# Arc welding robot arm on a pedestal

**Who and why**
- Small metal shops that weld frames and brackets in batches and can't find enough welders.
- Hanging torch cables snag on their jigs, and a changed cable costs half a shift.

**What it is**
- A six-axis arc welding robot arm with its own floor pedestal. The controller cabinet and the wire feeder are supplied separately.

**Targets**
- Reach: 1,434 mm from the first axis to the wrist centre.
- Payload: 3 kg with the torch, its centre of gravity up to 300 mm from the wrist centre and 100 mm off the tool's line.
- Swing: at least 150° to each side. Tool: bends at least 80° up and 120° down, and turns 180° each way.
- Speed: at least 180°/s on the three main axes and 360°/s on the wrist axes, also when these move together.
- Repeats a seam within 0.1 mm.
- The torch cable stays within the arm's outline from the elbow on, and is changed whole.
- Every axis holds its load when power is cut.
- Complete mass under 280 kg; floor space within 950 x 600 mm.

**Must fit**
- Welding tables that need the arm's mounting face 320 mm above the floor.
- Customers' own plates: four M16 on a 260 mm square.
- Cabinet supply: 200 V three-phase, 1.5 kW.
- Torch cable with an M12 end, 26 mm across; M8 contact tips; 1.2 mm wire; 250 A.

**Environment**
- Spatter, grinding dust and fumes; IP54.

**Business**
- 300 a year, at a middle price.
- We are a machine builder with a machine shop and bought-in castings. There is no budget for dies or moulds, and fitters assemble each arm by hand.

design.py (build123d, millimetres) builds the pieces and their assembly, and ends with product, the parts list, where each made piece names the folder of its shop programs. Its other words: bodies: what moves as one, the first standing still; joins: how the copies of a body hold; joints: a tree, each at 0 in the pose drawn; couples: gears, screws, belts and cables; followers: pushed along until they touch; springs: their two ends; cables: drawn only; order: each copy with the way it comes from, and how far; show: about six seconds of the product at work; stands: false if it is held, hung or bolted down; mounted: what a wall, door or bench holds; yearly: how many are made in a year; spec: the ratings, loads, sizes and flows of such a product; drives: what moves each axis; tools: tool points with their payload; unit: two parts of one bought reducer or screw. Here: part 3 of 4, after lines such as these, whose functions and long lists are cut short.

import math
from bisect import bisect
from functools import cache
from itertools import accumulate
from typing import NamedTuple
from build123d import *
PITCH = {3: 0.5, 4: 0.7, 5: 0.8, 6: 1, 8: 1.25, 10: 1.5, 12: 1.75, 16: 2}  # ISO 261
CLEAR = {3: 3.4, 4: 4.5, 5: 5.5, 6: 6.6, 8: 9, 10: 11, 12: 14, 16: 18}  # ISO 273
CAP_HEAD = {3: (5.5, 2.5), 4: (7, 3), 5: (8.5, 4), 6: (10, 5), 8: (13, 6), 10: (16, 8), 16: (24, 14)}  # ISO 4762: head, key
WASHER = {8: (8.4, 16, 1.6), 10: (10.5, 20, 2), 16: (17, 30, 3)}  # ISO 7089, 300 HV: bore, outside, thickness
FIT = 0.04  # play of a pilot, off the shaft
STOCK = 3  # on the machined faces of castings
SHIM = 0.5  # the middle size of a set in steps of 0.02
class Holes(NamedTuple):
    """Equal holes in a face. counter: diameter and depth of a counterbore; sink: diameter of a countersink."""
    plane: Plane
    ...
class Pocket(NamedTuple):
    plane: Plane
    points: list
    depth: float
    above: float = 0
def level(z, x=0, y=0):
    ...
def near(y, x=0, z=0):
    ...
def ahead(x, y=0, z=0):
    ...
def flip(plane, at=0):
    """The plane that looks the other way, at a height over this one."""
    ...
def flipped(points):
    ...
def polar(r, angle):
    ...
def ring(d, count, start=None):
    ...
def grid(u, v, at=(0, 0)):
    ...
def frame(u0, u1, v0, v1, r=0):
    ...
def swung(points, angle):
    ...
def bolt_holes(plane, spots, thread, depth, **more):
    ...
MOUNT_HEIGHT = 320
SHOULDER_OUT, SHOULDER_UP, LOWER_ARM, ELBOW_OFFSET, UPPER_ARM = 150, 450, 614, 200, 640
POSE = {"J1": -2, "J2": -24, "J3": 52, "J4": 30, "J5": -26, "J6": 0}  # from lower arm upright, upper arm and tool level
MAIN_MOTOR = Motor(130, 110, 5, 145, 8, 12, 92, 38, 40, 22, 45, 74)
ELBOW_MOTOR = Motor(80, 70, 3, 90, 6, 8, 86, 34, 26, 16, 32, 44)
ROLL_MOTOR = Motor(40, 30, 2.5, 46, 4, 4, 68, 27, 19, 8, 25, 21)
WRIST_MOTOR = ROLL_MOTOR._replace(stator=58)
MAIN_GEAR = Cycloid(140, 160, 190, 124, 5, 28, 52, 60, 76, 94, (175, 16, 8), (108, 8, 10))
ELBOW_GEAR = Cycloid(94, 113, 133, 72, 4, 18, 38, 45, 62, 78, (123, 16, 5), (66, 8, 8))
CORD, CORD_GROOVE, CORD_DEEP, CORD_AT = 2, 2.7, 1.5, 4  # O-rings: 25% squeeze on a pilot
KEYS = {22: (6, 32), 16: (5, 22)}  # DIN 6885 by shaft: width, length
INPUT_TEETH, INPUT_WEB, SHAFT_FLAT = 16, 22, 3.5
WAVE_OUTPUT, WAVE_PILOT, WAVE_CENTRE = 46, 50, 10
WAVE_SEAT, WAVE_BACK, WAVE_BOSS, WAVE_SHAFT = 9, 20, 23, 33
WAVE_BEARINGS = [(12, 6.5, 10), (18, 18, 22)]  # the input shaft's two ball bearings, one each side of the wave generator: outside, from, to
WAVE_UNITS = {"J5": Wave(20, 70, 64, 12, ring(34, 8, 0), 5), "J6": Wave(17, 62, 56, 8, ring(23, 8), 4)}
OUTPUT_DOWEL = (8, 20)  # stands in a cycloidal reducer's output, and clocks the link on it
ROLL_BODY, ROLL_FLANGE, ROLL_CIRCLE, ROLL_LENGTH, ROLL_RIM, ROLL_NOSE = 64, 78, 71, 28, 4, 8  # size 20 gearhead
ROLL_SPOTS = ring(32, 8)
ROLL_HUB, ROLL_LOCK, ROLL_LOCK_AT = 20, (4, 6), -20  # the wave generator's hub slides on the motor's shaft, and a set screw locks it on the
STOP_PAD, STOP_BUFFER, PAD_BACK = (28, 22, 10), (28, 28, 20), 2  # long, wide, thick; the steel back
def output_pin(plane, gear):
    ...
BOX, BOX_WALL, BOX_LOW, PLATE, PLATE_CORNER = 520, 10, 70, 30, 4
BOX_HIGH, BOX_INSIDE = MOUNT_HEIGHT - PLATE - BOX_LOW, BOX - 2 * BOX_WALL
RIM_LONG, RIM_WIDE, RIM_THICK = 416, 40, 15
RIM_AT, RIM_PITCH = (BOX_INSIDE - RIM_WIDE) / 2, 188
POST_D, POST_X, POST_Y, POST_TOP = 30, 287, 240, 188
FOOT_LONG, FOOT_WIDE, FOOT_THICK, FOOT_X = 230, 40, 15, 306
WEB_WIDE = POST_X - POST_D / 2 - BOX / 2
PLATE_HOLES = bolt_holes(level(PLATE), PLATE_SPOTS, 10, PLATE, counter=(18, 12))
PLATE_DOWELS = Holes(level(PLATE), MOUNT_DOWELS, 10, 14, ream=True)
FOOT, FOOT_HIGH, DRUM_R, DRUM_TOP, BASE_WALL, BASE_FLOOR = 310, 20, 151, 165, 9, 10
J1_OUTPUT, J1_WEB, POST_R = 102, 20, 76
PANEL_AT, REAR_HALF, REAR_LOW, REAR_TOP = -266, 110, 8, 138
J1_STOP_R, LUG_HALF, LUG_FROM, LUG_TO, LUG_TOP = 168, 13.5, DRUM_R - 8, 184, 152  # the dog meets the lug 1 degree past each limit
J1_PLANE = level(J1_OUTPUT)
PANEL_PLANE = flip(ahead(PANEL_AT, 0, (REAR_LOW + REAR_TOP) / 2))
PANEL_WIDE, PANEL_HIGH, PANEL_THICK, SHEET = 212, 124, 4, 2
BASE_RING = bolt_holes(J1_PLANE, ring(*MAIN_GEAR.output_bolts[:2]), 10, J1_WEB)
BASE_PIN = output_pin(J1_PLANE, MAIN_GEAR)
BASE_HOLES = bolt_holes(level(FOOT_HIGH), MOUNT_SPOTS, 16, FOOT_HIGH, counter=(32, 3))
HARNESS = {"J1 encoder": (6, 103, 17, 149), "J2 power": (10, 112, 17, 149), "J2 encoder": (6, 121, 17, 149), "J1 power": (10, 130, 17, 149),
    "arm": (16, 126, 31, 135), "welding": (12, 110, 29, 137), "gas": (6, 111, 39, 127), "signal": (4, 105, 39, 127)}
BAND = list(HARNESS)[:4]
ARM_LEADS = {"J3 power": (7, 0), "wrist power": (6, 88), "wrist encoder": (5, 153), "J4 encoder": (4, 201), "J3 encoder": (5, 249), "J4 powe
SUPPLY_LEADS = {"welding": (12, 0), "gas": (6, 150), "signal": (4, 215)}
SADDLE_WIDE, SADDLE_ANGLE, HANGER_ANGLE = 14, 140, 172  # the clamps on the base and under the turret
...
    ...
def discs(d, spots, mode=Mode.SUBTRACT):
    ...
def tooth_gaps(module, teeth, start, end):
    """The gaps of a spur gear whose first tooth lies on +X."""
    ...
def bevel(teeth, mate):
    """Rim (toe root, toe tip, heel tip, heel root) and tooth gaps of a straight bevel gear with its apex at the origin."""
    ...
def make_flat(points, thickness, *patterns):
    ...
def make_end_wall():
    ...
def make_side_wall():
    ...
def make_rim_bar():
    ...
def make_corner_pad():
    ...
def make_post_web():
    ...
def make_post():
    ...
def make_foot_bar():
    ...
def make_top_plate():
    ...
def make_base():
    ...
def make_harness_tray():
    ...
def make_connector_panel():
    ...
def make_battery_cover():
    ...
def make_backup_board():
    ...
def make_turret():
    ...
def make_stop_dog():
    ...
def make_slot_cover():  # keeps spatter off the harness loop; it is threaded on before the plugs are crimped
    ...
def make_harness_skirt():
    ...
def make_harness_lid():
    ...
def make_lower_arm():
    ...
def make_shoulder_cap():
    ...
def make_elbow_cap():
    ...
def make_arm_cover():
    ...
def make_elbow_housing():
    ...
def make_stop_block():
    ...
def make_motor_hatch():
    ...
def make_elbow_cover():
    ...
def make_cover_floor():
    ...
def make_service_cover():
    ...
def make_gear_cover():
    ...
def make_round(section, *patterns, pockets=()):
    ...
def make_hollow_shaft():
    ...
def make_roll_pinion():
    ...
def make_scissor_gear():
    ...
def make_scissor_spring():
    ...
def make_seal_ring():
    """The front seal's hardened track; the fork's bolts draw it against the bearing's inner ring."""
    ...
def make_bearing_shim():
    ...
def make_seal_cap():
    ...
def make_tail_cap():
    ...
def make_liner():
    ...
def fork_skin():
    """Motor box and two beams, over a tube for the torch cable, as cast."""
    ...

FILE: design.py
@cache
def fork_rooms():
    with BuildPart() as room:
        add(slab(MOTOR_ROOM, near(FORK_FLOOR - FORK_WEB), 2 * (FORK_FLOOR - FORK_WEB), edge=3))
        fillet(room.faces().sort_by(Axis.Y)[-1].edges(), 3)
        add(turned(FORK_PASSAGE, ahead(0)))
        add(slab(MOTOR_WINDOW_CORE, near(FORK_HALF + 28), 2 * FORK_HALF + 56))
    return [room.solid()]


def make_fork():
    with BuildPart() as piece:
        add(fork_skin())
        cut(*fork_rooms())
        bore(FORK_PILOT)
        mill_out(FORK_MARK)
        for joint, hand in HAND.items():
            room, window, seat, taps = beam_features(joint)
            cut(rod(600, 0, 2 * STOCK, beam(hand, FORK_HALF, WINDOW_FROM)))
            mill_out(room)
            mill_out(window)
            bore(seat)
            drill(*taps)
        drill(FORK_TAPS, FORK_PIN, FORK_HOME, FORK_PLUGS, FORK_TOP_PLUG, FORK_TOP_HOLES, LINER_LOCK)
    return piece.part


def make_lead_clamp():
    """A comb that straddles the liner; the four leads snap into its notches."""
    with BuildPart() as piece:
        extrude(outline(LEAD_CLAMP, near(LEAD_CLAMP_WIDE / 2)), LEAD_CLAMP_WIDE, dir=(0, -1, 0))
        cut(rod(LINER_D + 2, 0, 30, ahead(FORK_BACK)), *(rod(LEAD_D - 0.2, 0, 30, ahead(FORK_BACK, *polar(LEAD_R, clock))) for clock in LEAD_CLOCKS))
        drill(Holes(level(FORK_CEILING), TOP_SPOTS, INSERT_D, 11, through=True))
    return piece.part


def fork_cover_features(hand):
    return (Pocket(flip(level(0)), flipped(handed(LID_ROOM, hand)), FORK_LID_THICK - FORK_LID_SKIN),
            bolt_holes(level(FORK_LID_THICK), handed(FORK_LID_SPOTS, hand), 3, FORK_LID_THICK, counter=(6, 9)),
            [Pocket(level(FORK_LID_THICK), handed(frame(x, x + SEAM_WIDE, -28, 42, 1.3), hand), LID_SEAM_DEEP) for x in TIP_SEAMS])


def make_fork_cover(hand):
    room, holes, seams = fork_cover_features(hand)
    with BuildPart() as piece:
        extrude(outline(handed(FORK_LID, hand)), FORK_LID_THICK, dir=(0, 0, 1))
        chamfer(piece.faces().sort_by(Axis.Z)[-1].edges(), FORK_LID_BEVEL)
        mill_out(room, *seams)
        drill(holes)
    return piece.part


def make_near_fork_cover():
    return make_fork_cover(1)


def make_far_fork_cover():
    return make_fork_cover(-1)


def make_motor_plate():
    with BuildPart() as piece:
        with BuildSketch():
            add(outline(MOTOR_PLATE))
            discs(WRIST_MOTOR.pilot + 0.3, [(0, 0)])
            with Locations(*SLOT_SPOTS):
                SlotCenterToCenter(SLOT_PLAY, CLEAR[4], mode=Mode.SUBTRACT)  # sets the belt's tension
        extrude(amount=MOTOR_PLATE_THICK)
        drill(MOTOR_PLATE_TAPS)
    return piece.part


def make_pulley():
    root = PULLEY_D / 2 - GROOVE_DEEP
    with BuildPart() as piece:
        revolve(outline(PULLEY_BLANK, Plane.XZ), Axis.Z)
        with BuildSketch(level(PULLEY_RIM)):
            with PolarLocations(root + GROOVE_D, PULLEY_TEETH):
                SlotOverall(2 * GROOVE_D, GROOVE_D)
        extrude(amount=PULLEY_WIDE, mode=Mode.SUBTRACT)
        drill(PULLEY_SET)
    return piece.part


# ---------------------------------------------------------------- wrist and torch


def make_wrist_body():
    with BuildPart() as piece:
        extrude(outline(WRIST_SIDE, near(WRIST_HALF)), 2 * WRIST_HALF, dir=(0, -1, 0))
        add(rod(2 * WRIST_R, -WRIST_R, WRIST_R, ahead(0)), mode=Mode.INTERSECT)
        mill_out(WRIST_SLOT)
        bore(WRIST_BORE, WRIST_PILOT, WRIST_STEADY)
        drill(WRIST_HOLES, WRIST_ACCESS, WRIST_HOME, WRIST_TAPS, WRIST_GREASE)
    return piece.part


def make_bevel_hub():
    return make_round(stepped(HUB_STEPS, edge=0.3), BEVEL_HUB_HOLES)


def make_wrist_nose():
    return make_round(NOSE_SECTION, NOSE_HOLES)


def make_nose_cap():
    return make_round(NOSE_CAP_SECTION, NOSE_CAP_HOLES, pockets=[NOSE_CAP_MARK])


def make_tool_flange():
    return make_round(stepped(FLANGE_STEPS, FLANGE_BORE), FLANGE_TAPS, FLANGE_PIN, pockets=[FLANGE_KEYWAY, FLANGE_MARK])


def make_ring_nut():
    return make_round(stepped([(NUT_D, NUT_FROM, NUT_TO)], [(NUT_THREAD, NUT_FROM, NUT_TO)], 0.2), pockets=NUT_SLOTS)


def make_pinion_shim():
    with BuildPart() as piece:
        with BuildSketch():
            Circle(STEADY[0] / 2)
            discs(WAVE_CENTRE + 0.5, [(0, 0)])
            discs(CLEAR[4], TWIST_SPOTS)
        extrude(amount=SHIM)
    return piece.part


def make_cable_bush():
    return make_round(GUARD_SECTION)


def make_torch_adapter():
    return make_round(ADAPTER_SECTION, ADAPTER_HOLES, ADAPTER_TAPS, ADAPTER_PIN)


def make_torch_holder():
    with BuildPart() as piece:
        revolve(outline(HOLDER_SECTION, Plane.XZ), Axis.Z)
        cut(*(slab(frame(SENSOR_TO + HOLDER_FLANGE, HOLDER_TO, -HOLDER_D, HOLDER_D), taps.plane, HOLDER_D) for taps in HOLDER_TAPS))
        drill(HOLDER_HOLES, *HOLDER_TAPS, HOLDER_LOCK)
    return piece.part


def make_holder_cheek():
    with BuildPart() as piece:
        extrude(outline(JAW), JAW_WIDE, dir=(0, 0, 1))
        mill_out(JAW_VEE)
        drill(JAW_HOLES)
    return piece.part


def make_torch_neck():
    return make_round(NECK_SECTION, *NECK_BORES, NECK_VENTS)


def make_insulator():
    return make_round(SLEEVE_SECTION)


def make_neck_jacket():
    return make_round(JACKET_SECTION)


def make_gas_nozzle():
    return make_round(NOZZLE_SECTION, *(Holes(flip(level(NOZZLE_AT)), [(0, 0)], d, depth) for d, depth in NOZZLE_BORES))


# ---------------------------------------------------------------- bought parts


def hexagon(across, start, end):
    return slab(ring(across / math.cos(math.radians(30)), 6), level(start), end - start)


@cache
def make_cap_screw(d, length):  # ISO 4762
    head, key = CAP_HEAD[d]
    with BuildPart() as piece:
        revolve(outline(stepped([(d, -length, 0), (head, 0, d)], edge=min(d / 10, 0.6)), Plane.XZ), Axis.Z)
        cut(hexagon(key, 0.45 * d, d))
    return piece.part


@cache
def make_button_screw(d, length):  # ISO 7380
    with BuildPart() as piece:
        revolve(outline([(0, -length), (d / 2, -length), (d / 2, 0), (0.95 * d, 0), (0.95 * d, 0.1 * d), (0.62 * d, 0.55 * d, 0.4 * d), (0, 0.55 * d)], Plane.XZ), Axis.Z)
        cut(hexagon(d / 2 + 0.5, 0.2 * d, d))
    return piece.part


@cache
def make_washer(inside, outside, thickness):
    return make_round(frame(inside / 2, outside / 2, 0, thickness))


@cache
def make_set_screw(d, length):  # ISO 4026
    with BuildPart() as piece:
        revolve(outline(stepped([(d, -length, 0)], edge=0.12 * d), Plane.XZ), Axis.Z)
        cut(hexagon(d / 2, -d / 2, 0))
    return piece.part


def make_e_clip():  # DIN 6799
    with BuildPart() as piece:
        add(make_washer(*CLIP))
        cut(brick(0, CLIP[1], -5.1, 5.1, 0, CLIP[2]))
    return piece.part


def make_dowel(d, length):  # ISO 2338
    return make_round(stepped([(d, 0, length)], edge=d / 10))


def make_standoff(thread, across, length, stud):
    with BuildPart() as piece:
        add([hexagon(across, 0, length), rod(thread, -stud, 0)])
        cut(rod(thread, max(length - 3 * thread, 2), length))
    return piece.part


def make_o_ring(d):
    with BuildPart() as piece:
        Torus((d + CORD) / 2, CORD / 2)
    return piece.part


def motor_shell(motor, start, end):
    return slab([(*p, motor.side / 8) for p in ring((motor.side - 2) / math.cos(math.radians(22.5)), 8)], level(start), end - start)


def motor_plug(motor, encoder=False):
    """Where a lead leaves the motor's keyed power or encoder socket."""
    return (0.5 if encoder else 0.64) * motor.side, 0, motor.stator + (motor.brake + motor.encoder / 2 if encoder else -0.16 * motor.side)


def make_stator(motor):
    half, (out, _, at), plug = motor.side / 2, motor_plug(motor), 0.12 * motor.side
    with BuildPart() as piece:
        with BuildSketch():
            RectangleRounded(motor.side, motor.side, motor.side / 11)
            discs(CLEAR[motor.screw], ring(motor.circle, 4))
        extrude(amount=motor.flange)
        add([motor_shell(motor, motor.flange, motor.stator), rod(motor.pilot - FIT, -motor.spigot, 0), brick(half - 2, out, -plug, plug, at - plug, at + plug)])
        cut(rod(motor.shaft + 3.1, -motor.spigot, motor.stator), rod(motor.rotor + 1, motor.flange + 3.9, motor.stator - 7.9))
        if motor.shaft in KEYS:
            cut(turned(frame(motor.pilot / 2 + 0.7, motor.pilot / 2 + 3.4, 0, 1.6)))
    return piece.part


def make_rotor(motor):
    disc, code, journal = motor.stator + motor.brake / 2, motor.stator + motor.brake + 6, motor.shaft + 3
    steps = [(motor.shaft, -motor.reach, -motor.spigot), (journal, -motor.spigot, motor.flange + 4), (motor.rotor, motor.flange + 4, motor.stator - 8),
        (journal, motor.stator - 8, disc - 2),
             (0.7 * motor.side, disc - 2, disc + 2), (journal, disc + 2, code), (0.45 * motor.side, code, code + 2)]
    with BuildPart() as piece:
        revolve(outline(stepped(steps, edge=0.3), Plane.XZ), Axis.Z)
        if motor.shaft in KEYS:
            cut(make_key(motor).solid(), rod(5, -motor.reach, 16 - motor.reach))
        else:
            cut(brick(SHAFT_FLAT, motor.shaft, -4, 4, -motor.reach, -motor.spigot - 1))
    return piece.part


def make_brake(motor):
    disc = motor.stator + motor.brake / 2
    with BuildPart() as piece:
        add(motor_shell(motor, motor.stator, motor.stator + motor.brake))
        cut(rod(motor.shaft + 4, motor.stator, motor.stator + motor.brake), rod(0.7 * motor.side + 1, disc - 2.2, disc + 2.2))
    return piece.part


def make_encoder(motor):
    start, (out, _, at) = motor.stator + motor.brake, motor_plug(motor, True)
    with BuildPart() as piece:
        revolve(outline([(0, start), (0.4 * motor.side, start), (0.38 * motor.side, start + motor.encoder, 4), (0, start + motor.encoder)], Plane.XZ), Axis.Z)
        add(rod(0.18 * motor.side, 0.3 * motor.side, out, ahead(0, 0, at)))
        cut(rod(0.56 * motor.side, start, start + 12))
    return piece.part


def make_key(motor):  # DIN 6885 A
    wide, long = KEYS[motor.shaft]
    with BuildPart(mode=Mode.PRIVATE) as piece:
        with BuildSketch(ahead(motor.shaft / 2 - 0.6 * wide, 0, 2 + long / 2 - motor.reach)):
            SlotOverall(long, wide, rotation=90)
        extrude(amount=wide)
    return piece.part


def make_input_gear(motor):
    end, wide, module = -motor.reach, KEYS[motor.shaft][0], (motor.shaft + 14) / 24
    with BuildPart() as piece:
        revolve(outline(stepped([(module * (INPUT_TEETH + 2), end - INPUT_WEB, end - 4), (motor.shaft + 12, end - 4, -7)],
            [(CLEAR[5], end - INPUT_WEB, end), (motor.shaft, end, -7)]), Plane.XZ), Axis.Z)
        cut(brick(0, motor.shaft / 2 + 0.4 * wide + 0.2, -wide / 2, wide / 2, end, 0), *tooth_gaps(module, INPUT_TEETH, end - INPUT_WEB, end - 7))
    return piece.part


def cycloid_core(gear, play):
    """The carrier with its two angular-contact bearings and two discs."""
    a, b, r = gear.case_at + 3, gear.pilot_to - 3, gear.output
    step = (b - a) / 7
    bands = [(r + (10, 0, 6, 0, 6, 0, 10)[k] + 2 * play, a + k * step - play * (-1) ** k, a + (k + 1) * step + play * (-1) ** k) for k in range(7)]
    return [(r - FIT + 2 * play, 0, a - play), *bands, (gear.carrier + 2 * play, b + play, gear.length)]


def make_cycloid_case(gear):
    circle, count, thread = gear.case_bolts
    outside = [(gear.body, gear.case_at, gear.flange_at), (gear.flange, gear.flange_at, gear.seat_at), (gear.body - FIT, gear.seat_at, gear.pilot_to)]
    with BuildPart() as piece:
        revolve(outline(stepped(outside), Plane.XZ), Axis.Z)
        cut(*(rod(*band) for band in cycloid_core(gear, 0.03)))
        cut(turned(frame(gear.body / 2 - CORD_DEEP, gear.body / 2 + 1, -CORD_GROOVE / 2, CORD_GROOVE / 2), level(gear.seat_at + CORD_AT)))
        drill(bolt_holes(level(gear.seat_at), ring(circle, count), thread, gear.seat_at - gear.flange_at))
    return piece.part


def make_cycloid_output(gear, motor):
    circle, count, thread = gear.output_bolts
    return make_round(stepped(cycloid_core(gear, 0)),
                      Holes(level(gear.length), [(0, 0)], motor.shaft + 14, gear.length - 12, through=True),
                      Holes(flip(level(0)), ring(circle, count), thread, 2 * thread), output_pin(flip(level(0)), gear))


def make_wave_case(wave):
    d, start, end = WAVE_BEARINGS[1]
    inside = [(42.06, 3.5, 4.97), (WAVE_OUTPUT + 0.06, 4.97, 10.03), (41, 10.03, 17.05), (14, 17.05, start - 0.03), (d + FIT, start - 0.03, end + 0.03), (14, end + 0.03, WAVE_BOSS)]
    return make_round(stepped([(WAVE_PILOT - FIT, 3.5, WAVE_SEAT), (wave.case, WAVE_SEAT, WAVE_BACK), (d + 8, WAVE_BACK, WAVE_BOSS)], inside, 0.2),
        bolt_holes(level(WAVE_BACK), ring(wave.circle, wave.count), 3, WAVE_BACK - WAVE_SEAT))


def make_wave_output(wave):
    d, start, end = WAVE_BEARINGS[0]
    with BuildPart() as piece:
        revolve(outline(stepped([(WAVE_OUTPUT - FIT, 0, 3), (42, 3, 5), (WAVE_OUTPUT, 5, end)], edge=0.2), Plane.XZ), Axis.Z)
        cut(rod(d + FIT, start - 0.2, end))
        drill(Holes(flip(level(0)), wave.spots, wave.screw, 7.5), Holes(flip(level(0)), [(0, 0)], WAVE_CENTRE, 3.5))
    return piece.part


def make_wave_generator():  # with its shaft and the shaft's two bearings as one
    inner, outer = WAVE_BEARINGS
    steps = [inner, (8, inner[2], 11), (40, 11, 16.5), (12, 16.5, outer[1]), outer, (12, outer[2], WAVE_BOSS), (WRIST_MOTOR.shaft, WAVE_BOSS, WAVE_SHAFT)]
    with BuildPart() as piece:
        revolve(outline(stepped(steps, edge=0.3), Plane.XZ), Axis.Z)
        cut(brick(SHAFT_FLAT, 8, -4, 4, WAVE_BOSS + 1, WAVE_SHAFT))
    return piece.part


def make_gearhead_case():
    inside = [(ROLL_MOTOR.pilot, -ROLL_LENGTH, -16.05), (49, -16.05, -2.03), (54.06, -2.03, 2.03), (WAVE_OUTPUT + 0.06, 2.03, ROLL_RIM)]
    return make_round(stepped([(ROLL_BODY - FIT, -ROLL_LENGTH, 0), (ROLL_FLANGE, 0, ROLL_RIM)], inside, 0.2), bolt_holes(level(ROLL_RIM), ROLL_TAPS.spots, 3, ROLL_RIM),
        Holes(flip(level(-ROLL_LENGTH)), SMALL_MOTOR_SPOTS, 4, 9),
        Holes(flip(ahead(-ROLL_BODY / 2, 0, ROLL_LOCK_AT)), [(0, 0)], ROLL_PORT.d, (ROLL_BODY - ROLL_MOTOR.pilot) / 2, through=True))


def make_gearhead_output():
    return make_round(stepped([(54, -2, 2), (WAVE_OUTPUT, 2, ROLL_NOSE)], edge=0.2), Holes(level(ROLL_NOSE), ROLL_SPOTS, 4, 7.5),
        Holes(level(ROLL_NOSE), [(0, 0)], WAVE_CENTRE, 4))


def make_gearhead_generator():
    with BuildPart() as piece:
        revolve(outline(stepped([(ROLL_HUB, 4 - ROLL_LENGTH, -16), (48, -16, -2.1)], [(ROLL_MOTOR.shaft, 4 - ROLL_LENGTH, -2.1)], 0.2), Plane.XZ), Axis.Z)
        add(brick(SHAFT_FLAT, 6, -3, 3, 5 - ROLL_LENGTH, -3))
        drill(Holes(ahead(ROLL_HUB / 2, 0, ROLL_LOCK_AT), [(0, 0)], ROLL_LOCK[0], ROLL_HUB / 2 - SHAFT_FLAT, tap=True, through=True))
    return piece.part


def make_inner_ring(size):
    d, outside, wide = size
    step = (outside - d) / 3
    return make_round(stepped([(d + step, 0, 2), (d + 2 * step, 2, wide - 2), (d + step, wide - 2, wide)], [(d, 0, wide)], 0.2))


def make_outer_ring(size):
    d, outside, wide = size
    step = (outside - d) / 3
    return make_round(stepped([(outside, 0, wide)], [(d + 1.7 * step, 0, 1.98), (d + 2 * step + 0.04, 1.98, wide - 1.98), (d + 1.7 * step, wide - 1.98, wide)], 0.2))


def make_lip_seal(size):
    a, b, wide = size[0] / 2, size[1] / 2, size[2]
    return make_round([(a, 0.5), (a + 1, 0.5), (a + 1.5, wide - 1.2), (b - 1.2, wide - 1.2), (b - 1.2, 0), (b, 0), (b, wide), (a + 0.6, wide), (a, 1.5)])


def make_belt(joint):  # the teeth are left off
    span = math.hypot(UPPER_ARM - MOTOR_X[joint], WRIST_MOTOR_UP)
    with BuildPart() as piece:
        with BuildSketch():
            with Locations((span / 2, 0)):
                SlotCenterToCenter(span, PULLEY_D + 2 * BELT_THICK)
                SlotCenterToCenter(span, PULLEY_D, mode=Mode.SUBTRACT)
        extrude(amount=BELT_WIDE)
    return piece.part


def make_bevel_pinion():
    rim, gaps = bevel(BEVEL_PINION, BEVEL_RING)
    with BuildPart() as piece:
        revolve(outline([(WAVE_CENTRE / 2, BEVEL_WEB), (15.4, BEVEL_WEB), *rim, (rim[-1][0], BEVEL_BACK), (WAVE_CENTRE / 2, BEVEL_BACK)], Plane.XZ), Axis.Z)
        cut(*gaps)
        drill(bolt_holes(level(BEVEL_BACK), TWIST_SPOTS, 4, BEVEL_BACK - BEVEL_WEB))
    return piece.part

def make_bevel_wheel():
    (rim, gaps), r, back = bevel(BEVEL_RING, BEVEL_PINION), SPINDLE_BEARING[0] / 2, SPINDLE_AT - SHIM
    with BuildPart() as piece:
        revolve(outline([(r, NUT_TO), (rim[0][0], NUT_TO), *rim, (r + 6, 26), (r + 6, 32.5), (r + 4.5, 32.5), (r + 4.5, back), (r, back)], Plane.XZ), Axis.Z)
        cut(*gaps, brick(0, r + 1.8, -WHEEL_KEY / 2, WHEEL_KEY / 2, NUT_TO, back))
    return piece.part


def make_pad(long, wide, thick):  # polyurethane and steel back as one
    return make_flat(frame(-long / 2, long / 2, -wide / 2, wide / 2, 2), thick, bolt_holes(level(thick), [(0, 0)], 4, thick, counter=(8.5, thick - PAD_BACK)))


def make_bulkhead():
    with BuildPart() as piece:
        with BuildSketch():
            RectangleRounded(43, 93, 4)
            discs(CLEAR[4], grid(*HAN_PITCH))
        extrude(amount=4)
        add([slab(frame(-21, 21, -36, 36, 4), level(0), 27), slab(frame(-17, 17, -32, 32, 3), level(0), -PLUG_DEEP)])
        cut(slab(frame(-17, 17, -32, 32, 3), level(16), 12))
        lever = [(21, 16), (28.5, 16), (28.5, 50, 4), (-28.5, 50, 4), (-28.5, 16), (-21, 16), (-21, 24), (-25, 24), (-25, 46.5), (25, 46.5), (25, 24), (21, 24)]
        add([slab(swung(lever, turn), level(14), 12) for turn in (0, 180)])
    return piece.part


def make_port(d):
    return make_round(stepped([(d, -PLUG_DEEP, 0), (d + 6, 0, 4), (d + 2, 4, 16)]), Holes(level(16), [(0, 0)], d - 5, 10))


def make_welding_socket():  # shell and brass contact as one
    d = ROUND_PORTS["Welding terminal"][1]
    with BuildPart() as piece:
        revolve(outline(stepped([(d, -PLUG_DEEP, 0), (d + 10, 0, 4), (d + 2, 4, 20)]), Plane.XZ), Axis.Z)
        add(brick(0, SOCKET_KEY[0], -SOCKET_KEY[1] / 2, SOCKET_KEY[1] / 2, 0.5 - PANEL_THICK, 0))
        drill(Holes(level(20), [(0, 0)], 13, 24))
    return piece.part


def make_port_nut(d):
    with BuildPart() as piece:
        add(hexagon(d + 4, 0, 4))
        cut(rod(d, 0, 4))
    return piece.part


def make_battery():
    return make_flat(frame(-20.5, 20.5, -13, 13, 4), 18, Holes(flip(level(0)), CELL_SPOTS, 3, 8))


def make_junction(long, wide, high, pitch):  # socket and plug as one block
    return make_flat(frame(-wide / 2, wide / 2, -long / 2, long / 2, 3), high, bolt_holes(level(high), [(0, pitch / 2), (0, -pitch / 2)], 4, high, counter=(8, high - 5)))


def make_conduit_clamp():  # its two halves as one block
    long, wide, high = CLAMP_SIZE
    return make_flat(frame(-long / 2, long / 2, -wide / 2, wide / 2, 4), high, bolt_holes(level(high), [(0, 0)], 4, high, counter=(8, 4)),
        Holes(near(-wide / 2), [(at, high / 2) for at in CONDUIT_SPOTS], CONDUIT_D - CONDUIT_GRIP, wide, through=True))


def clamp_block(profile, cables):  # a cable clamp's two halves as one block
    return slab(profile, near(SADDLE_WIDE / 2), SADDLE_WIDE).cut(*(rod(d, -SADDLE_WIDE, SADDLE_WIDE, near(0, r, z)) for d, r, z in cables))


def make_harness_saddle():
    with BuildPart() as piece:
        add([clamp_block(SADDLE, [run[:3] for run in HARNESS.values()]), slab(SADDLE_FOOT, level(BASE_FLOOR), SADDLE_SOLE)])
        drill(bolt_holes(level(BASE_FLOOR + SADDLE_SOLE), [polar(SADDLE_R, a) for a in SADDLE_SPREAD], 4, SADDLE_SOLE))
    return piece.part


def make_harness_hanger():
    with BuildPart() as piece:
        add(clamp_block(HANGER, [(d, r, high) for d, r, _, high in HARNESS.values()]))
        drill(Holes(level(DISC_LOW), HANGER_SPOTS, 4, 12))
    return piece.part


def make_lead_stack():
    with BuildPart() as piece:
        add([clamp_block(STACK, [(*HARNESS[name][:2], BAND_TOP) for name in BAND]), slab(STACK_FOOT, level(DISC_TOP), STACK_SOLE)])
        drill(bolt_holes(level(DISC_TOP + STACK_SOLE), swung(HANGER_SPOTS, HANGER_ANGLE - STACK_ANGLE), 4, STACK_SOLE))
    return piece.part


def make_earth_lug():  # DIN 46234
    with BuildPart() as piece:
        add([rod(11, 0, LUG_THICK), brick(-3, 3, 0, 12, 0, LUG_THICK), rod(6, -17, -10, near(0, 0, 3.2))])
        cut(rod(6.5, 0, LUG_THICK), rod(4, -17, -11, near(0, 0, 3.2)))
    return piece.part


def make_grommet():  # the slits that let the leads in are left off
    return make_round(stepped([(GROMMET + 4, -2, 0), (GROMMET + GROMMET_SQUEEZE, 0, SHEET), (GROMMET + 6, SHEET, SHEET + 3)]),
        *(Holes(flip(level(-2)), flipped([spot]), (ARM_LEADS | SUPPLY_LEADS)[name][0], SHEET + 5, through=True) for name, spot in GROMMET_HOLES.items()))


def make_shock_sensor():  # its sprung face is drawn fast to its case
    long, r = SENSOR_TO - SENSOR_FROM, SENSOR_D / 2
    seam = [(r, SENSOR_SEAM - 1), (r - 1, SENSOR_SEAM), (r, SENSOR_SEAM + 1)]
    return make_round([(SENSOR_BORE / 2, 0), (r, 0, 1), *seam, (r, long - 6, 3), (r - 3, long, 2), (SENSOR_BORE / 2, long)],
                      bolt_holes(level(long), SENSOR_SPOTS, 4, long, counter=(7.6, long - 10)), Holes(level(long), HOLDER_SPOTS, 5, 12))


def make_contact_tip():
    r, seat = TIP_THREAD / 2, WIRE_LINER / 2 + 0.05
    return make_round([(seat, -TIP_STUD), (r, -TIP_STUD), (r, 0), (5, 0), (5, 14), (3, 40), (0.7, 40), (0.7, 1 - TIP_SEAT), (1.1, -TIP_SEAT), (seat, -TIP_SEAT)])


def make_wire_liner():
    return make_round(frame(WIRE_LINER_BORE / 2, WIRE_LINER / 2, NECK_FROM - NIPPLE_LONG + NIPPLE_WEB, NECK_TO - TIP_SEAT))


def make_torch_plug():  # the ports on its side are left off
    steps = [(PASSAGE - 0.2, -INLET_SPIGOT, 0), (TAIL_HUB_D, 0, INLET_FLANGE), (INLET_D, INLET_FLANGE, 28), (12, 28, 38)]
    return make_round(stepped(steps, [(4, -INLET_SPIGOT, 38)]), bolt_holes(level(INLET_FLANGE), INLET_TAPS.spots, 3, INLET_FLANGE))


def make_cable_nipple():
    """The wire passes through the liner's seat in the middle, and the gas through three holes round it."""
    seat, chamber = NIPPLE_WEB - NIPPLE_LONG, 10 - NIPPLE_LONG
    inside = [(WIRE_LINER_BORE, -NIPPLE_LONG, seat), (WIRE_LINER + 0.1, seat, chamber), (13, chamber, chamber + 6), (8.5, chamber + 6, NIPPLE_THREAD)]
    return make_round(stepped([(NIPPLE_D, -NIPPLE_LONG, 0), (NIPPLE_THREAD, 0, NIPPLE_THREAD)], inside, 0.3), Holes(level(chamber), NIPPLE_VENTS, 3, 10, through=True))


def make_cable_boot():
    return make_round(stepped([(SLEEVE_D, -NIPPLE_LONG, 0)], [(NIPPLE_D, -NIPPLE_LONG, 0)]))


# ---------------------------------------------------------------- where things sit

BASE = Pos(0, 0, MOUNT_HEIGHT)
TURRET = BASE * Rot(0, 0, POSE["J1"])
ARM = TURRET * Pos(SHOULDER_OUT, 0, SHOULDER_UP) * Rot(0, POSE["J2"], 0)
ELBOW = ARM * Pos(0, 0, LOWER_ARM) * Rot(0, POSE["J3"], 0)
FORK = ELBOW * Pos(0, 0, ELBOW_OFFSET) * Rot(POSE["J4"], 0, 0)
WRIST = FORK * Pos(UPPER_ARM, 0, 0) * Rot(0, POSE["J5"], 0)


def on(link, plane, up=0):
    return link * plane.offset(up).location


def seats(link, holes, up=0, spots=None):
    """Where the screws of a hole pattern bear."""
    return [on(link, holes.plane, up - (holes.counter or (0, 0))[1]) * Pos(*spot) for spot in spots or holes.spots]


def spread(place, spots, up=0):
    return [place * Pos(*spot, up) for spot in spots]


OVER = Rot(180, 0, 0)
PLATE_AT = Pos(0, 0, MOUNT_HEIGHT - PLATE)
BASE_PINS = seats(PLATE_AT, PLATE_DOWELS, -PLATE_DOWELS.depth)
CORNERS = [Rot(0, 0, turn) * Pos(0, side * POST_Y) for turn in (0, 180) for side in (1, -1)]
PANEL, EARTH = on(BASE, PANEL_PLANE), BASE * Pos(*EARTH_AT, REAR_LOW + BASE_WALL)
HATCH_PLACE, BOARD_PLACE = PANEL * Pos(*HATCH_AT, PANEL_THICK), PANEL * Pos(*BOARD_AT) * OVER
PORTS = {name: PANEL * Pos(*spot, PANEL_THICK) for name, (spot, d) in ROUND_PORTS.items()}
MAIN_GEARS, J3_GEAR = [on(TURRET, J1_PLANE), on(TURRET, J2_PLANE)], on(ELBOW, J3_PLANE)
MAIN_OUTPUTS, J3_HUB = [on(BASE, J1_PLANE), on(ARM, flip(near(J2_OUTPUT)))], on(ARM, flip(near(J3_OUTPUT, 0, LOWER_ARM)))
MAIN_MOTORS = [place * Pos(0, 0, MAIN_GEAR.motor_at) * Rot(0, 0, turn) for place, turn in zip(MAIN_GEARS, (90, 180))]
J3_MOTOR = J3_GEAR * Pos(0, 0, ELBOW_GEAR.motor_at)
GEARHEAD, SPLIT, TAIL = on(ELBOW, ROLL_PLANE), on(ELBOW, SPLIT_PLANE), on(ELBOW, TAIL_PLANE)
RETAINER = SPLIT * Pos(0, 0, CAP_AT - SPLIT_AT)
J4_MOTOR, J4_SHAFT = GEARHEAD * Pos(0, 0, -ROLL_LENGTH) * OVER, on(FORK, ahead(ROLL_SHAFT[0]))
J4_INPUT = GEARHEAD * Rot(0, 0, 180)  # its set screw faces the port
J4_PINION = GEARHEAD * Rot(0, 0, PINION_ANGLE + 180 + (180 + (PINION_ANGLE - POSE["J4"]) * ROLL_WHEEL) / ROLL_PINION - SCISSOR_TURN / 2)
PINION = J4_PINION * Pos(0, 0, ROLL_NOSE)
SPRINGS = [on(PINION * Rot(0, 0, turn), flip(near(-SPRING_LONG / 2, SPRING_R, PINION_FACE))) for turn in SPRING_TURNS]
WAVES = [on(FORK, beam(hand, WRIST_OUTPUT, UPPER_ARM)) for hand in HAND.values()]
WAVE_OUTPUTS = [on(WRIST, beam(1, WRIST_OUTPUT)), on(WRIST, beam(-1, WRIST_OUTPUT)) * Rot(0, 0, 180 / BEVEL_PINION)]
BEVEL_AXIS = WAVE_OUTPUTS[1] * Pos(0, 0, -WRIST_OUTPUT)
MOTOR_PLATES = [on(FORK, beam(hand, FORK_FLOOR, MOTOR_X[joint], WRIST_MOTOR_UP)) for joint, hand in HAND.items()]
WRIST_MOTORS = [place * OVER for place in MOTOR_PLATES]
BELT_LINES = [on(FORK, beam(hand, BELT_AT, UPPER_ARM)) * Rot(0, 0, math.degrees(math.atan2(WRIST_MOTOR_UP, hand * (MOTOR_X[joint] - UPPER_ARM)))) for joint,
    hand in HAND.items()]
PULLEYS = [place * Pos(0, 0, BELT_AT - FORK_FLOOR - PULLEY_RIM - 0.2) for place in MOTOR_PLATES] + [place * Pos(0, 0,
    BELT_AT + BELT_WIDE + PULLEY_RIM + 0.2 - WRIST_OUTPUT) * OVER for place in WAVES]
NOSE = on(WRIST, ahead(0))
TOOL = NOSE * Rot(0, 0, POSE["J6"])
CHEEKS = [TOOL * Rot(0, 0, turn) * Plane((0, -JAW_WIDE / 2, 0), (0, 0, 1), (0, 1, 0)).location for turn in (0, 180)]
FORK_LIDS = [on(FORK, beam(hand, FORK_HALF)) for hand in HAND.values()]
SIDE, SERVICE_PLACE = on(ELBOW, near(SIDE_SEAT)), on(ELBOW, SERVICE_PLANE)
BLOCK, TRAY = on(ELBOW, BLOCK_PLANE), BASE * Pos(0, 0, BASE_FLOOR + TRAY_LIFT)
PADS = [on(BLOCK, taps.plane) for taps in BLOCK_TAPS]
BUFFERS = [on(TURRET, TURRET_STOP_TAP.plane), on(ARM, ARM_STOP_TAP.plane)]
CLAMPS = [*seats(ARM, CLAMP_TAPS, spots=CLAMP_SPOTS), on(TURRET, TURRET_CLAMP)]
OUTPUT_PINS = [place for link, pin in zip((BASE, ARM, ARM), (BASE_PIN, *ARM_PINS)) for place in seats(link, pin, -pin.depth)]

if __name__ == "__main__":
    end_wall, side_wall, rim_bar, corner_pad, post_web, post, foot_bar = make_end_wall(), make_side_wall(), make_rim_bar(), make_corner_pad(), make_post_web(), make_post(), make_foot_bar()
    pulley, motor_plate, cheek = make_pulley(), make_motor_plate(), make_holder_cheek()
    cap_screw, button_screw, set_screw = make_cap_screw, make_button_screw, make_set_screw
    assembly = Compound(children=[
        *[Rot(0, 0, turn) * ahead(BOX_INSIDE / 2, 0, BOX_LOW).location * end_wall for turn in (0, 180)],  # End wall
        *[Rot(0, 0, turn) * ahead(BOX_INSIDE / 2, 0, BOX_LOW).location * side_wall for turn in (90, 270)],  # Side wall
        *[PLATE_AT * Rot(0, 0, turn) * Pos(0, RIM_AT, -RIM_THICK) * rim_bar for turn in (270, 90, 0, 180)],  # Rim bar
        *[place * Pos(BOX / 2 + WEB_WIDE, 0, BOX_LOW - BOX_WALL) * corner_pad for place in CORNERS],  # Corner pad
        *[on(place, near(BOX_WALL / 2, BOX / 2, BOX_LOW)) * post_web for place in CORNERS],  # Post web
        *[place * Pos(POST_X, 0, FOOT_THICK) * post for place in CORNERS],  # Post
        *[place * Pos(FOOT_X, 0) * foot_bar for place in CORNERS],  # Foot bar
        PLATE_AT * make_top_plate(),  # Top plate-1
        *[place * cap_screw(10, 30) for place in seats(PLATE_AT, PLATE_HOLES)],  # Plate screw
        *[place * make_dowel(10, 24) for place in BASE_PINS],  # Base dowel
        BASE * make_base(),  # Base-1
        BASE * Rot(0, 0, SADDLE_ANGLE) * make_harness_saddle(),  # Harness clamp-1
        *[place * cap_screw(4, 12) for place in spread(BASE, flipped(SADDLE_TAPS.spots), BASE_FLOOR + SADDLE_SOLE)],  # Harness clamp screw
        *[place * make_standoff(5, 10, TRAY_LIFT, 8) for place in spread(BASE, TRAY_SPOTS, BASE_FLOOR)],  # Tray standoff
        TRAY * make_harness_tray(),  # Harness tray-1
        *[place * button_screw(5, 10) for place in spread(TRAY, TRAY_SPOTS, TRAY_THICK)],  # Tray screw
        EARTH * make_earth_lug(),  # Earth lug-1
        EARTH * Pos(0, 0, LUG_THICK) * cap_screw(6, 10),  # Earth screw-1
        *[place * make_washer(*WASHER[16]) for place in seats(BASE, BASE_HOLES)],  # Base washer
        *[place * cap_screw(16, 45) for place in seats(BASE, BASE_HOLES, WASHER[16][2])],  # Base bolt
        PANEL * make_connector_panel(),  # Connector panel-1
        *[place * button_screw(4, 12) for place in seats(BASE, PANEL_TAPS, PANEL_THICK)],  # Panel screw
        PANEL * Pos(*HAN_AT[0], PANEL_THICK) * make_bulkhead(),  # Power connector-1
        PANEL * Pos(*HAN_AT[1], PANEL_THICK) * make_bulkhead(),  # Feedback connector-1
        *[place * cap_screw(4, 8) for place in spread(PANEL, HAN_SPOTS, PANEL_THICK + 4)],  # Connector screw
        PORTS["Signal socket"] * make_port(16),  # Signal socket-1
        PORTS["Gas port"] * make_port(12),  # Gas port-1
        PORTS["Welding terminal"] * make_welding_socket(),  # Welding terminal-1
        PORTS["Signal socket"] * Pos(0, 0, -PANEL_THICK) * OVER * make_port_nut(16),  # Signal socket nut-1
        PORTS["Gas port"] * Pos(0, 0, -PANEL_THICK) * OVER * make_port_nut(12),  # Gas port nut-1
        PORTS["Welding terminal"] * Pos(0, 0, -PANEL_THICK) * OVER * make_port_nut(30),  # Welding terminal nut-1
        HATCH_PLACE * make_battery_cover(),  # Battery cover-1
        *[place * button_screw(4, 6) for place in spread(HATCH_PLACE, HATCH_SPOTS, SHEET)],  # Battery cover screw
        HATCH_PLACE * OVER * make_battery(),  # Backup battery-1
        *[place * cap_screw(3, 8) for place in spread(HATCH_PLACE, CELL_SPOTS, SHEET)],  # Pack screw
        *[place * make_standoff(3, 5.5, BOARD_LIFT, 4) for place in spread(BOARD_PLACE, grid(*BOARD_PITCH))],  # Board standoff
        BOARD_PLACE * Pos(0, 0, BOARD_LIFT + BOARD_THICK) * OVER * make_backup_board(),  # Backup board-1
        *[place * cap_screw(3, 8) for place in spread(BOARD_PLACE, grid(*BOARD_PITCH), BOARD_LIFT + BOARD_THICK)],  # Board screw
        TURRET * make_turret(),  # Turret-1
        TURRET * Rot(0, 0, HANGER_ANGLE) * make_harness_hanger(),  # Turret harness clamp-1
        TURRET * Rot(0, 0, STACK_ANGLE) * make_lead_stack(),  # Motor lead clamp-1
        *[place * cap_screw(4, 35) for place in spread(TURRET, flipped(HANGER_HOLES.spots), DISC_TOP + STACK_SOLE)],  # Turret clamp screw
        *[place * make_cycloid_case(MAIN_GEAR) for place in MAIN_GEARS],  # Main reducer case
        *[place * Pos(0, 0, MAIN_GEAR.seat_at + CORD_AT) * make_o_ring(MAIN_GEAR.body - 2 * CORD_DEEP) for place in MAIN_GEARS],  # Main case O-ring
        *[place * make_cycloid_output(MAIN_GEAR, MAIN_MOTOR) for place in MAIN_OUTPUTS],  # Main reducer output
        *[place * make_input_gear(MAIN_MOTOR) for place in MAIN_MOTORS],  # Main input gear
        *[place * OVER * cap_screw(8, 40) for gear in MAIN_GEARS for place in spread(gear, J1_TAPS[0].spots, MAIN_GEAR.flange_at)],  # Main case bolt
        *[place * OVER * make_washer(*WASHER[10]) for gear in MAIN_OUTPUTS for place in spread(gear, BASE_RING.spots, -J1_WEB)],  # Main output washer
        *[place * OVER * cap_screw(10, 35) for gear in MAIN_OUTPUTS for place in spread(gear, BASE_RING.spots, -J1_WEB - WASHER[10][2])],  # Main output bolt
        *[place * make_dowel(*OUTPUT_DOWEL) for place in OUTPUT_PINS],  # Output dowel
        *[place * make_stator(MAIN_MOTOR) for place in MAIN_MOTORS],  # Main motor stator
        *[place * make_rotor(MAIN_MOTOR) for place in MAIN_MOTORS],  # Main motor rotor
        *[place * make_brake(MAIN_MOTOR) for place in MAIN_MOTORS],  # Main motor brake
        *[place * make_encoder(MAIN_MOTOR) for place in MAIN_MOTORS],  # Main motor encoder
        *[place * make_key(MAIN_MOTOR) for place in MAIN_MOTORS],  # Main key
        *[place * Pos(0, 0, 0.8) * make_o_ring(MAIN_MOTOR.pilot + CORD) for place in MAIN_MOTORS],  # Main O-ring
        *[place * cap_screw(8, 30) for motor in MAIN_MOTORS for place in spread(motor, ring(MAIN_MOTOR.circle, 4), MAIN_MOTOR.flange)],  # Main flange bolt
        *[place * set_screw(8, 10) for gear in MAIN_GEARS for place in spread(gear, ring(MAIN_MOTOR.circle, 2), MAIN_GEAR.motor_at)],  # Main grease plug
        *[place * Pos(0, 0, -motor.reach - INPUT_WEB) * OVER * cap_screw(5, 35) for place, motor in zip((*MAIN_MOTORS, J3_MOTOR), (MAIN_MOTOR, MAIN_MOTOR, ELBOW_MOTOR))],  # Shaft end screw
        *[place * make_pad(*STOP_PAD) for place in PADS],  # Stop pad
        *[place * make_pad(*STOP_BUFFER) for place in BUFFERS],  # Stop buffer
        *[place * Pos(0, 0, PAD_BACK) * button_screw(4, 8) for place in PADS + BUFFERS],  # Pad screw
        TURRET * Pos(-J1_STOP_R, 0) * make_stop_dog(),  # Stop dog-1
        on(TURRET, DOG_HOLE.plane) * button_screw(6, 16),  # Dog screw-1
        *[place * make_round(stepped([(CORE_HOLE + 4, -1.5, 0), (CORE_HOLE + 0.6, 0, 10)])) for place in spread(TURRET, CORE_SPOTS, DISC_LOW)],  # Core plug
        *[place * make_standoff(5, 10, LID_AT - DISC_TOP, 10) for place in spread(TURRET, LID_SPOTS, DISC_TOP)],  # Lid standoff
        TURRET * Pos(0, 0, LID_AT) * make_harness_lid(),  # Harness lid-1
        TURRET * make_harness_skirt(),  # Harness skirt-1
        *[place * button_screw(5, 10) for place in spread(TURRET, LID_SPOTS, LID_AT + SHEET)],  # Lid screw
        TURRET * make_slot_cover(),  # Slot cover-1
        *[place * button_screw(4, 12) for place in spread(TURRET, SLOT_COVER_SPOTS, DISC_TOP + SLOT_COVER_THICK)],  # Slot cover screw
        ARM * make_lower_arm(),  # Lower arm-1
        on(ARM, ARM_WELLS[0].plane) * make_shoulder_cap(),  # Shoulder cap-1
        on(ARM, ARM_WELLS[1].plane) * make_elbow_cap(),  # Elbow cap-1
        on(ARM, ARM_COVER_SEAT.plane) * make_arm_cover(),  # Arm cover-1
        *[place * button_screw(4, 10) for taps in ARM_TAPS for place in seats(ARM, taps, SHEET)],  # Arm cover screw
        *[place * make_conduit_clamp() for place in CLAMPS],  # Conduit clamp
        *[place * Pos(0, 0, CLAMP_SIZE[2] - 4) * cap_screw(4, 35) for place in CLAMPS],  # Conduit screw
        ELBOW * make_elbow_housing(),  # Elbow housing-1
        J3_GEAR * make_cycloid_case(ELBOW_GEAR),  # Elbow reducer case-1
        J3_GEAR * Pos(0, 0, ELBOW_GEAR.seat_at + CORD_AT) * make_o_ring(ELBOW_GEAR.body - 2 * CORD_DEEP),  # Elbow case O-ring-1
        J3_HUB * make_cycloid_output(ELBOW_GEAR, ELBOW_MOTOR),  # Elbow reducer output-1
        J3_MOTOR * make_input_gear(ELBOW_MOTOR),  # Elbow input gear-1
        *[place * OVER * cap_screw(5, 30) for place in spread(J3_GEAR, J3_TAPS[0].spots, ELBOW_GEAR.flange_at)],  # Elbow case bolt
        *[place * make_washer(*WASHER[8]) for place in seats(ARM, ARM_RINGS[1])],  # Elbow output washer
        *[place * cap_screw(8, 30) for place in seats(ARM, ARM_RINGS[1], WASHER[8][2])],  # Elbow output bolt
        BLOCK * make_stop_block(),  # Stop block-1
        *[place * cap_screw(8, 30) for place in seats(BLOCK, BLOCK_HOLES)],  # Block screw
        J3_MOTOR * make_stator(ELBOW_MOTOR),  # Elbow motor stator-1
        J3_MOTOR * make_rotor(ELBOW_MOTOR),  # Elbow motor rotor-1
        J3_MOTOR * make_brake(ELBOW_MOTOR),  # Elbow motor brake-1
        J3_MOTOR * make_encoder(ELBOW_MOTOR),  # Elbow motor encoder-1
        J3_MOTOR * make_key(ELBOW_MOTOR),  # Elbow key-1
        J3_MOTOR * Pos(0, 0, 0.8) * make_o_ring(ELBOW_MOTOR.pilot + CORD),  # Elbow O-ring-1
        *[place * cap_screw(6, 20) for place in spread(J3_MOTOR, ring(ELBOW_MOTOR.circle, 4), ELBOW_MOTOR.flange)],  # Elbow flange bolt
        *[place * set_screw(6, 8) for place in spread(J3_MOTOR, ring(ELBOW_MOTOR.circle, 2))],  # Elbow grease plug
        on(ELBOW, EYE_TAP.plane, -2) * set_screw(10, 10),  # Bracket plug-1
        SIDE * make_cover_floor(),  # Cover floor-1
        on(ELBOW, JUNCTION_TAPS.plane, SIDE_WALL) * make_junction(50, 18, 32, 2 * JUNCTION_SPOTS[0][1]),  # Elbow junction-1
        *[place * cap_screw(4, 16) for place in seats(ELBOW, JUNCTION_TAPS, SIDE_WALL + 5)],  # Junction screw
        SIDE * make_elbow_cover(),  # Elbow cover-1
        *[place * cap_screw(4, 16) for place in seats(SIDE, SIDE_HOLES)],  # Elbow cover screw
        *[place * cap_screw(4, 35) for place in seats(SIDE, MOUTH_HOLE)],  # Snout screw
        SERVICE_PLACE * make_service_cover(),  # Service cover-1
        SERVICE_PLACE * Pos(*GROMMET_AT) * make_grommet(),  # Grommet-1
        *[place * button_screw(4, 10) for place in seats(ELBOW, SERVICE_TAPS, SHEET)],  # Service cover screw
        on(ELBOW, BACK_PLANE) * make_motor_hatch(),  # Motor hatch-1
        *[place * button_screw(4, 8) for place in seats(ELBOW, BACK_TAPS, SHEET)],  # Motor hatch screw
        GEARHEAD * make_gearhead_case(),  # Roll reducer case-1
        J4_PINION * make_gearhead_output(),  # Roll reducer output-1
        J4_INPUT * make_gearhead_generator(),  # Roll wave generator-1
        on(J4_INPUT, ahead(SHAFT_FLAT + ROLL_LOCK[1], 0, ROLL_LOCK_AT)) * set_screw(*ROLL_LOCK),  # Roll set screw-1
        on(ELBOW, ROLL_PORT.plane, -1) * set_screw(6, 8),  # Roll port plug-1

        *[place * cap_screw(3, 10) for place in seats(ELBOW, ROLL_TAPS, ROLL_RIM)],  # Roll case screw
        J4_MOTOR * make_stator(ROLL_MOTOR),  # Roll motor stator-1
        J4_INPUT * Pos(0, 0, -ROLL_LENGTH) * OVER * make_rotor(ROLL_MOTOR),  # Roll motor rotor-1
        J4_MOTOR * make_brake(ROLL_MOTOR),  # Roll motor brake-1
        J4_MOTOR * make_encoder(ROLL_MOTOR),  # Roll motor encoder-1
        *[place * cap_screw(4, 12) for place in spread(J4_MOTOR, SMALL_MOTOR_SPOTS, ROLL_MOTOR.flange)],  # Roll flange screw
        PINION * make_roll_pinion(),  # Roll pinion-1
        PINION * Rot(0, 0, SCISSOR_TURN) * make_scissor_gear(),  # Scissor gear-1
        *[place * make_scissor_spring() for place in SPRINGS],  # Scissor spring
        PINION * Pos(0, 0, GEAR_FACE) * make_e_clip(),  # Scissor clip-1
        *[place * cap_screw(4, 12) for place in seats(J4_PINION, PINION_HOLES, ROLL_NOSE)],  # Roll output screw
        SPLIT * Pos(0, 0, -0.5) * OVER * make_lip_seal(REAR_SEAL),  # Rear lip seal-1
        J4_SHAFT * make_hollow_shaft(),  # Hollow shaft-1
        SPLIT * make_gear_cover(),  # Gear cover-1
        *[place * make_dowel(5, 16) for place in seats(ELBOW, SPLIT_DOWELS, -SPLIT_DOWELS.depth)],  # Cover dowel
        *[place * cap_screw(4, 30) for place in seats(SPLIT, COVER_HOLES)],  # Gear cover screw
        *[place * button_screw(6, 6) for place in seats(SPLIT, COVER_GREASE) + seats(WRIST, WRIST_GREASE)],  # Gear grease plug
        on(FORK, ahead(ROLLER_AT)) * make_inner_ring(ROLLER),  # Roller bearing inner ring-1
        SPLIT * Pos(0, 0, ROLLER_AT - SPLIT_AT) * make_outer_ring(ROLLER),  # Roller bearing outer ring-1
        RETAINER * Pos(0, 0, -SHIM) * make_bearing_shim(),  # Bearing shim-1
        RETAINER * make_seal_cap(),  # Seal cap-1
        RETAINER * Pos(0, 0, FRONT_SEAL_AT) * make_lip_seal(FRONT_SEAL),  # Front lip seal-1
        on(FORK, ahead(ROLLER_TO)) * make_seal_ring(),  # Seal ring-1
        *[place * cap_screw(4, 60) for place in seats(RETAINER, SEAL_CAP_HOLES)[2:]],  # Retainer bolt
        *[place * cap_screw(4, 16) for place in seats(RETAINER, SEAL_CAP_HOLES)[:2]],  # Retainer screw
        *[place * make_dowel(4, 12) for place in seats(FORK, FORK_PIN, -FORK_PIN.depth)],  # Fork dowel
        *[place * OVER * cap_screw(4, 70) for place in spread(J4_SHAFT, SHAFT_SPOTS)],  # Fork bolt
        TAIL * make_tail_cap(),  # Tail cap-1
        *[place * cap_screw(4, 12) for place in seats(TAIL, TAIL_HOLES)],  # Tail screw
        on(FORK, LINER_LOCK.plane, -1) * set_screw(4, 10),  # Liner set screw-1
        TAIL * Pos(0, 0, TAIL_HUB) * make_torch_plug(),  # Torch cable plug-1
        *[place * cap_screw(3, 10) for place in seats(TAIL, INLET_TAPS, INLET_FLANGE)],  # Torch plug screw
        on(FORK, ahead(LINER_FROM)) * make_liner(),  # Liner-1
        on(FORK, ahead(LINER_TO - LINER_SLEEVE_LONG)) * make_washer(LINER_SLEEVE_BORE, LINER_SLEEVE + 0.6, LINER_SLEEVE_LONG),  # Liner sleeve-1
        FORK * make_fork(),  # Fork-1
        FORK_LIDS[0] * make_near_fork_cover(),  # Near fork cover-1
        FORK_LIDS[1] * make_far_fork_cover(),  # Far fork cover-1
        *[place * cap_screw(3, 10) for lid, hand in zip(FORK_LIDS, HAND.values()) for place in seats(lid, fork_cover_features(hand)[1])],  # Fork cover screw
        *[place * make_round(stepped([(FORK_PLUGS.d + 0.4, -5, 0), (14, 0, 4)])) for place in seats(FORK, FORK_PLUGS) + seats(FORK, FORK_TOP_PLUG)],  # Inspection plug
        FORK * make_lead_clamp(),  # Lead clamp-1
        *[place * make_round(frame(2, INSERT_D / 2, -INSERT_LONG, 0)) for place in spread(FORK, TOP_SPOTS, FORK_CEILING)],  # Clamp insert
        *[place * button_screw(4, 12) for place in seats(FORK, FORK_TOP_HOLES)],  # Lead clamp screw
        *[place * motor_plate for place in MOTOR_PLATES],  # Motor plate
        *[place * cap_screw(4, 12) for plate in MOTOR_PLATES for place in spread(plate, SLOT_SPOTS, MOTOR_PLATE_THICK)],  # Tension screw
        *[place * make_stator(WRIST_MOTOR) for place in WRIST_MOTORS],  # Wrist motor stator
        *[place * make_rotor(WRIST_MOTOR) for place in WRIST_MOTORS],  # Wrist motor rotor
        *[place * make_brake(WRIST_MOTOR) for place in WRIST_MOTORS],  # Wrist motor brake
        *[place * make_encoder(WRIST_MOTOR) for place in WRIST_MOTORS],  # Wrist motor encoder
        *[place * cap_screw(4, 8) for motor in WRIST_MOTORS for place in spread(motor, SMALL_MOTOR_SPOTS, WRIST_MOTOR.flange)],  # Wrist flange screw
        *[place * pulley for place in PULLEYS],  # Pulley
        *[on(place, PULLEY_SET.plane, SHAFT_FLAT + 6 - PULLEY_SET.plane.origin.X) * set_screw(3, 6) for place in PULLEYS],  # Pulley set screw
        BELT_LINES[0] * make_belt("J5"),  # Bend belt-1
        BELT_LINES[1] * make_belt("J6"),  # Twist belt-1
        WAVES[0] * make_wave_case(WAVE_UNITS["J5"]),  # Bend reducer case-1
        WAVES[0] * make_wave_generator(),  # Bend wave generator-1
        WAVE_OUTPUTS[0] * make_wave_output(WAVE_UNITS["J5"]),  # Bend reducer output-1
        WAVES[1] * make_wave_case(WAVE_UNITS["J6"]),  # Twist reducer case-1
        WAVES[1] * make_wave_generator(),  # Twist wave generator-1
        WAVE_OUTPUTS[1] * make_wave_output(WAVE_UNITS["J6"]),  # Twist reducer output-1
        *[place * cap_screw(3, 16) for at, wave in zip(WAVES, WAVE_UNITS.values()) for place in spread(at, ring(wave.circle, wave.count), WAVE_BACK)],  # Wrist case screw
        WRIST * make_wrist_body(),  # Wrist body-1
        *[place * OVER * cap_screw(5, 16) for place in seats(WRIST, WRIST_HOLES, -WRIST_HOLES.depth)],  # Bend output screw
        *[place * make_round(stepped([(WRIST_ACCESS.d + 0.08, -3.5, 0)], edge=0.2)) for place in seats(WRIST, WRIST_ACCESS)],  # Sealing cap
        NOSE * Pos(0, 0, TAIL_SEAL_AT + TAIL_SEAL[2]) * OVER * make_lip_seal(TAIL_SEAL),  # Tail lip seal-1
        BEVEL_AXIS * Pos(0, 0, HUB_BACK) * make_pinion_shim(),  # Pinion shim-1
        BEVEL_AXIS * make_bevel_hub(),  # Bevel hub-1
        BEVEL_AXIS * make_bevel_pinion(),  # Bevel pinion-1
        *[place * OVER * cap_screw(4, 20) for place in spread(BEVEL_AXIS, TWIST_SPOTS, BEVEL_WEB)],  # Twist output screw
        BEVEL_AXIS * Pos(0, 0, STEADY_AT) * make_inner_ring(STEADY),  # Steady bearing inner ring-1
        BEVEL_AXIS * Pos(0, 0, STEADY_AT) * make_outer_ring(STEADY),  # Steady bearing outer ring-1
        NOSE * make_wrist_nose(),  # Wrist nose-1
        NOSE * make_nose_cap(),  # Nose cap-1
        NOSE * Pos(0, 0, SPINDLE_SEAL_AT) * make_lip_seal(SPINDLE_SEAL),  # Flange lip seal-1
        *[place * cap_screw(4, 20) for place in seats(NOSE, NOSE_CAP_HOLES)],  # Nose screw
        *[TOOL * Pos(0, 0, SPINDLE_AT + k * SPINDLE_BEARING[2]) * make_inner_ring(SPINDLE_BEARING) for k in (0, 1)],  # Flange bearing inner ring
        *[NOSE * Pos(0, 0, SPINDLE_AT + k * SPINDLE_BEARING[2]) * make_outer_ring(SPINDLE_BEARING) for k in (0, 1)],  # Flange bearing outer ring
        TOOL * make_tool_flange(),  # Tool flange-1
        TOOL * make_bevel_wheel(),  # Bevel wheel-1
        on(TOOL, FLANGE_KEYWAY.plane, -FLANGE_KEYWAY.depth) * make_flat(FLANGE_KEYWAY.points, WHEEL_KEY),  # Wheel key-1
        TOOL * Pos(0, 0, SPINDLE_AT - SHIM) * make_washer(SPINDLE_BEARING[0] + 0.1, 56, SHIM),  # Wheel shim-1
        TOOL * make_ring_nut(),  # Ring nut-1
        *[place * make_dowel(4, 12) for place in seats(TOOL, FLANGE_PIN, -7)],  # Flange dowel
        TOOL * make_cable_bush(),  # Cable bush-1
        TOOL * make_torch_adapter(),  # Torch adapter-1
        *[place * cap_screw(4, 12) for place in seats(TOOL, ADAPTER_HOLES)],  # Adapter screw
        TOOL * Pos(0, 0, SENSOR_FROM) * make_shock_sensor(),  # Shock sensor-1
        *[place * cap_screw(4, 20) for place in seats(TOOL, ADAPTER_TAPS, 10)],  # Mount screw
        TOOL * make_torch_holder(),  # Torch holder-1
        *[place * cap_screw(5, 16) for place in spread(TOOL, HOLDER_SPOTS, SENSOR_TO + HOLDER_FLANGE)],  # Holder screw
        *[place * set_screw(5, 12) for place in seats(TOOL, HOLDER_LOCK, 12 - (HOLDER_D - SLEEVE_D) / 2)],  # Cable lock screw
        TOOL * Pos(0, 0, NECK_FROM) * make_cable_nipple(),  # Cable nipple-1
        TOOL * Pos(0, 0, NECK_FROM) * make_cable_boot(),  # Nipple sleeve-1
        *[place * cheek for place in CHEEKS],  # Holder cheek
        *[place * cap_screw(5, 16) for jaw in CHEEKS for place in seats(jaw, JAW_HOLES)],  # Cheek screw
        TOOL * make_torch_neck(),  # Torch neck-1
        TOOL * make_insulator(),  # Insulator-1
        TOOL * make_neck_jacket(),  # Neck jacket-1
        TOOL * make_wire_liner(),  # Wire liner-1
        TOOL * Pos(0, 0, NECK_TO) * make_contact_tip(),  # Contact tip-1
        TOOL * make_gas_nozzle(),  # Gas nozzle-1
    ])


# ---------------------------------------------------------------- the product

BLUE, PEDESTAL_GREY, MOTOR_GREY = "#7189ab paint", "#86857f paint", "#6c7f9c paint"
STEEL, SHEET_STEEL, CAST, BILLET, SHEET_ALLOY, ALLOY_STEEL = "mild steel S235", "steel DC01", "aluminium A356", "aluminium 6061-T6", "aluminium 5052-H32", "alloy steel 42CrMo4"
IRON, LAMINATE = "cast iron", "phenolic laminate"
MAIN_RATIO, ELBOW_RATIO, ROLL_RATIO, BEND_RATIO, TWIST_RATIO = 121, 108, 50, 80, 30
MOTOR_PARTS = ("stator", "brake", "encoder", "rotor")


def made(material, finish, *names, **more):
    return {name: {"folder": name.lower().replace(" ", "_"), "material": material, "finish": finish, **more} for name in names}


def standard(size, *names):
    return {name: {"bought": size, **({} if "ORING" in size else {"finish": "zinc steel"})} for name in names}


def bought(what, grams, finish="steel", material="steel", *threads):
    return {"bought": what, "grams": grams, "finish": finish, "material": material, **({"threads": [t for some in threads for t in some]} if threads else {})}


def thread(d, start, end, spots=((0, 0),), male=False, pitch=None):
    return [{"male": male, "d": d, "pitch": pitch or PITCH[d], "from": [*spot, start], "to": [*spot, end]} for spot in spots]


def servo(name, motor, what, grams):
    shaft_end = [thread(5, -motor.reach, 16 - motor.reach)] * (motor.shaft in KEYS)
    return {f"{name} motor stator": bought(what, round(0.52 * grams), MOTOR_GREY), f"{name} motor brake": bought(what, round(0.2 * grams), MOTOR_GREY),
            f"{name} motor encoder": bought(what, round(0.05 * grams), MOTOR_GREY, "aluminium"),
            f"{name} motor rotor": bought(what, round(0.23 * grams), "steel", "steel", *shaft_end)}


def cycloid(name, gear, what, grams):
    circle, count, d = gear.output_bolts
    return {f"{name} reducer case": bought(what, round(0.35 * grams), "blackened steel"), f"{name} input gear": bought(what, round(0.03 * grams)),
            f"{name} reducer output": bought(what, round(0.62 * grams), "steel", "steel", thread(d, 0, 2 * d, ring(circle, count)))}


def strain_wave(name, wave, ratio, case_grams):
    what = f"flat strain wave reducer unit size {wave.size}, ratio {ratio}:1, sealed, with crossed roller output bearing and input shaft on two ball bearings"
    return {f"{name} reducer case": bought(what, case_grams), f"{name} wave generator": bought(what, 85),
        f"{name} reducer output": bought(what, 135, "steel", "steel", thread(wave.screw, 0, 7.5, wave.spots))}


def bearing(name, what, grams):
    return {f"{name} bearing {side} ring": bought(what, grams / 2, "steel", "bearing steel 100Cr6") for side in ("inner", "outer")}


def copies(name, first, last=None):
    return [f"{name}-{k}" for k in (range(first, last + 1) if last else range(1, first + 1))]


def each(*names):
    return [f"{name}-1" for name in names]


def motor_copies(name, k=1, parts=MOTOR_PARTS):
    return [f"{name} motor {part}-{k}" for part in parts]
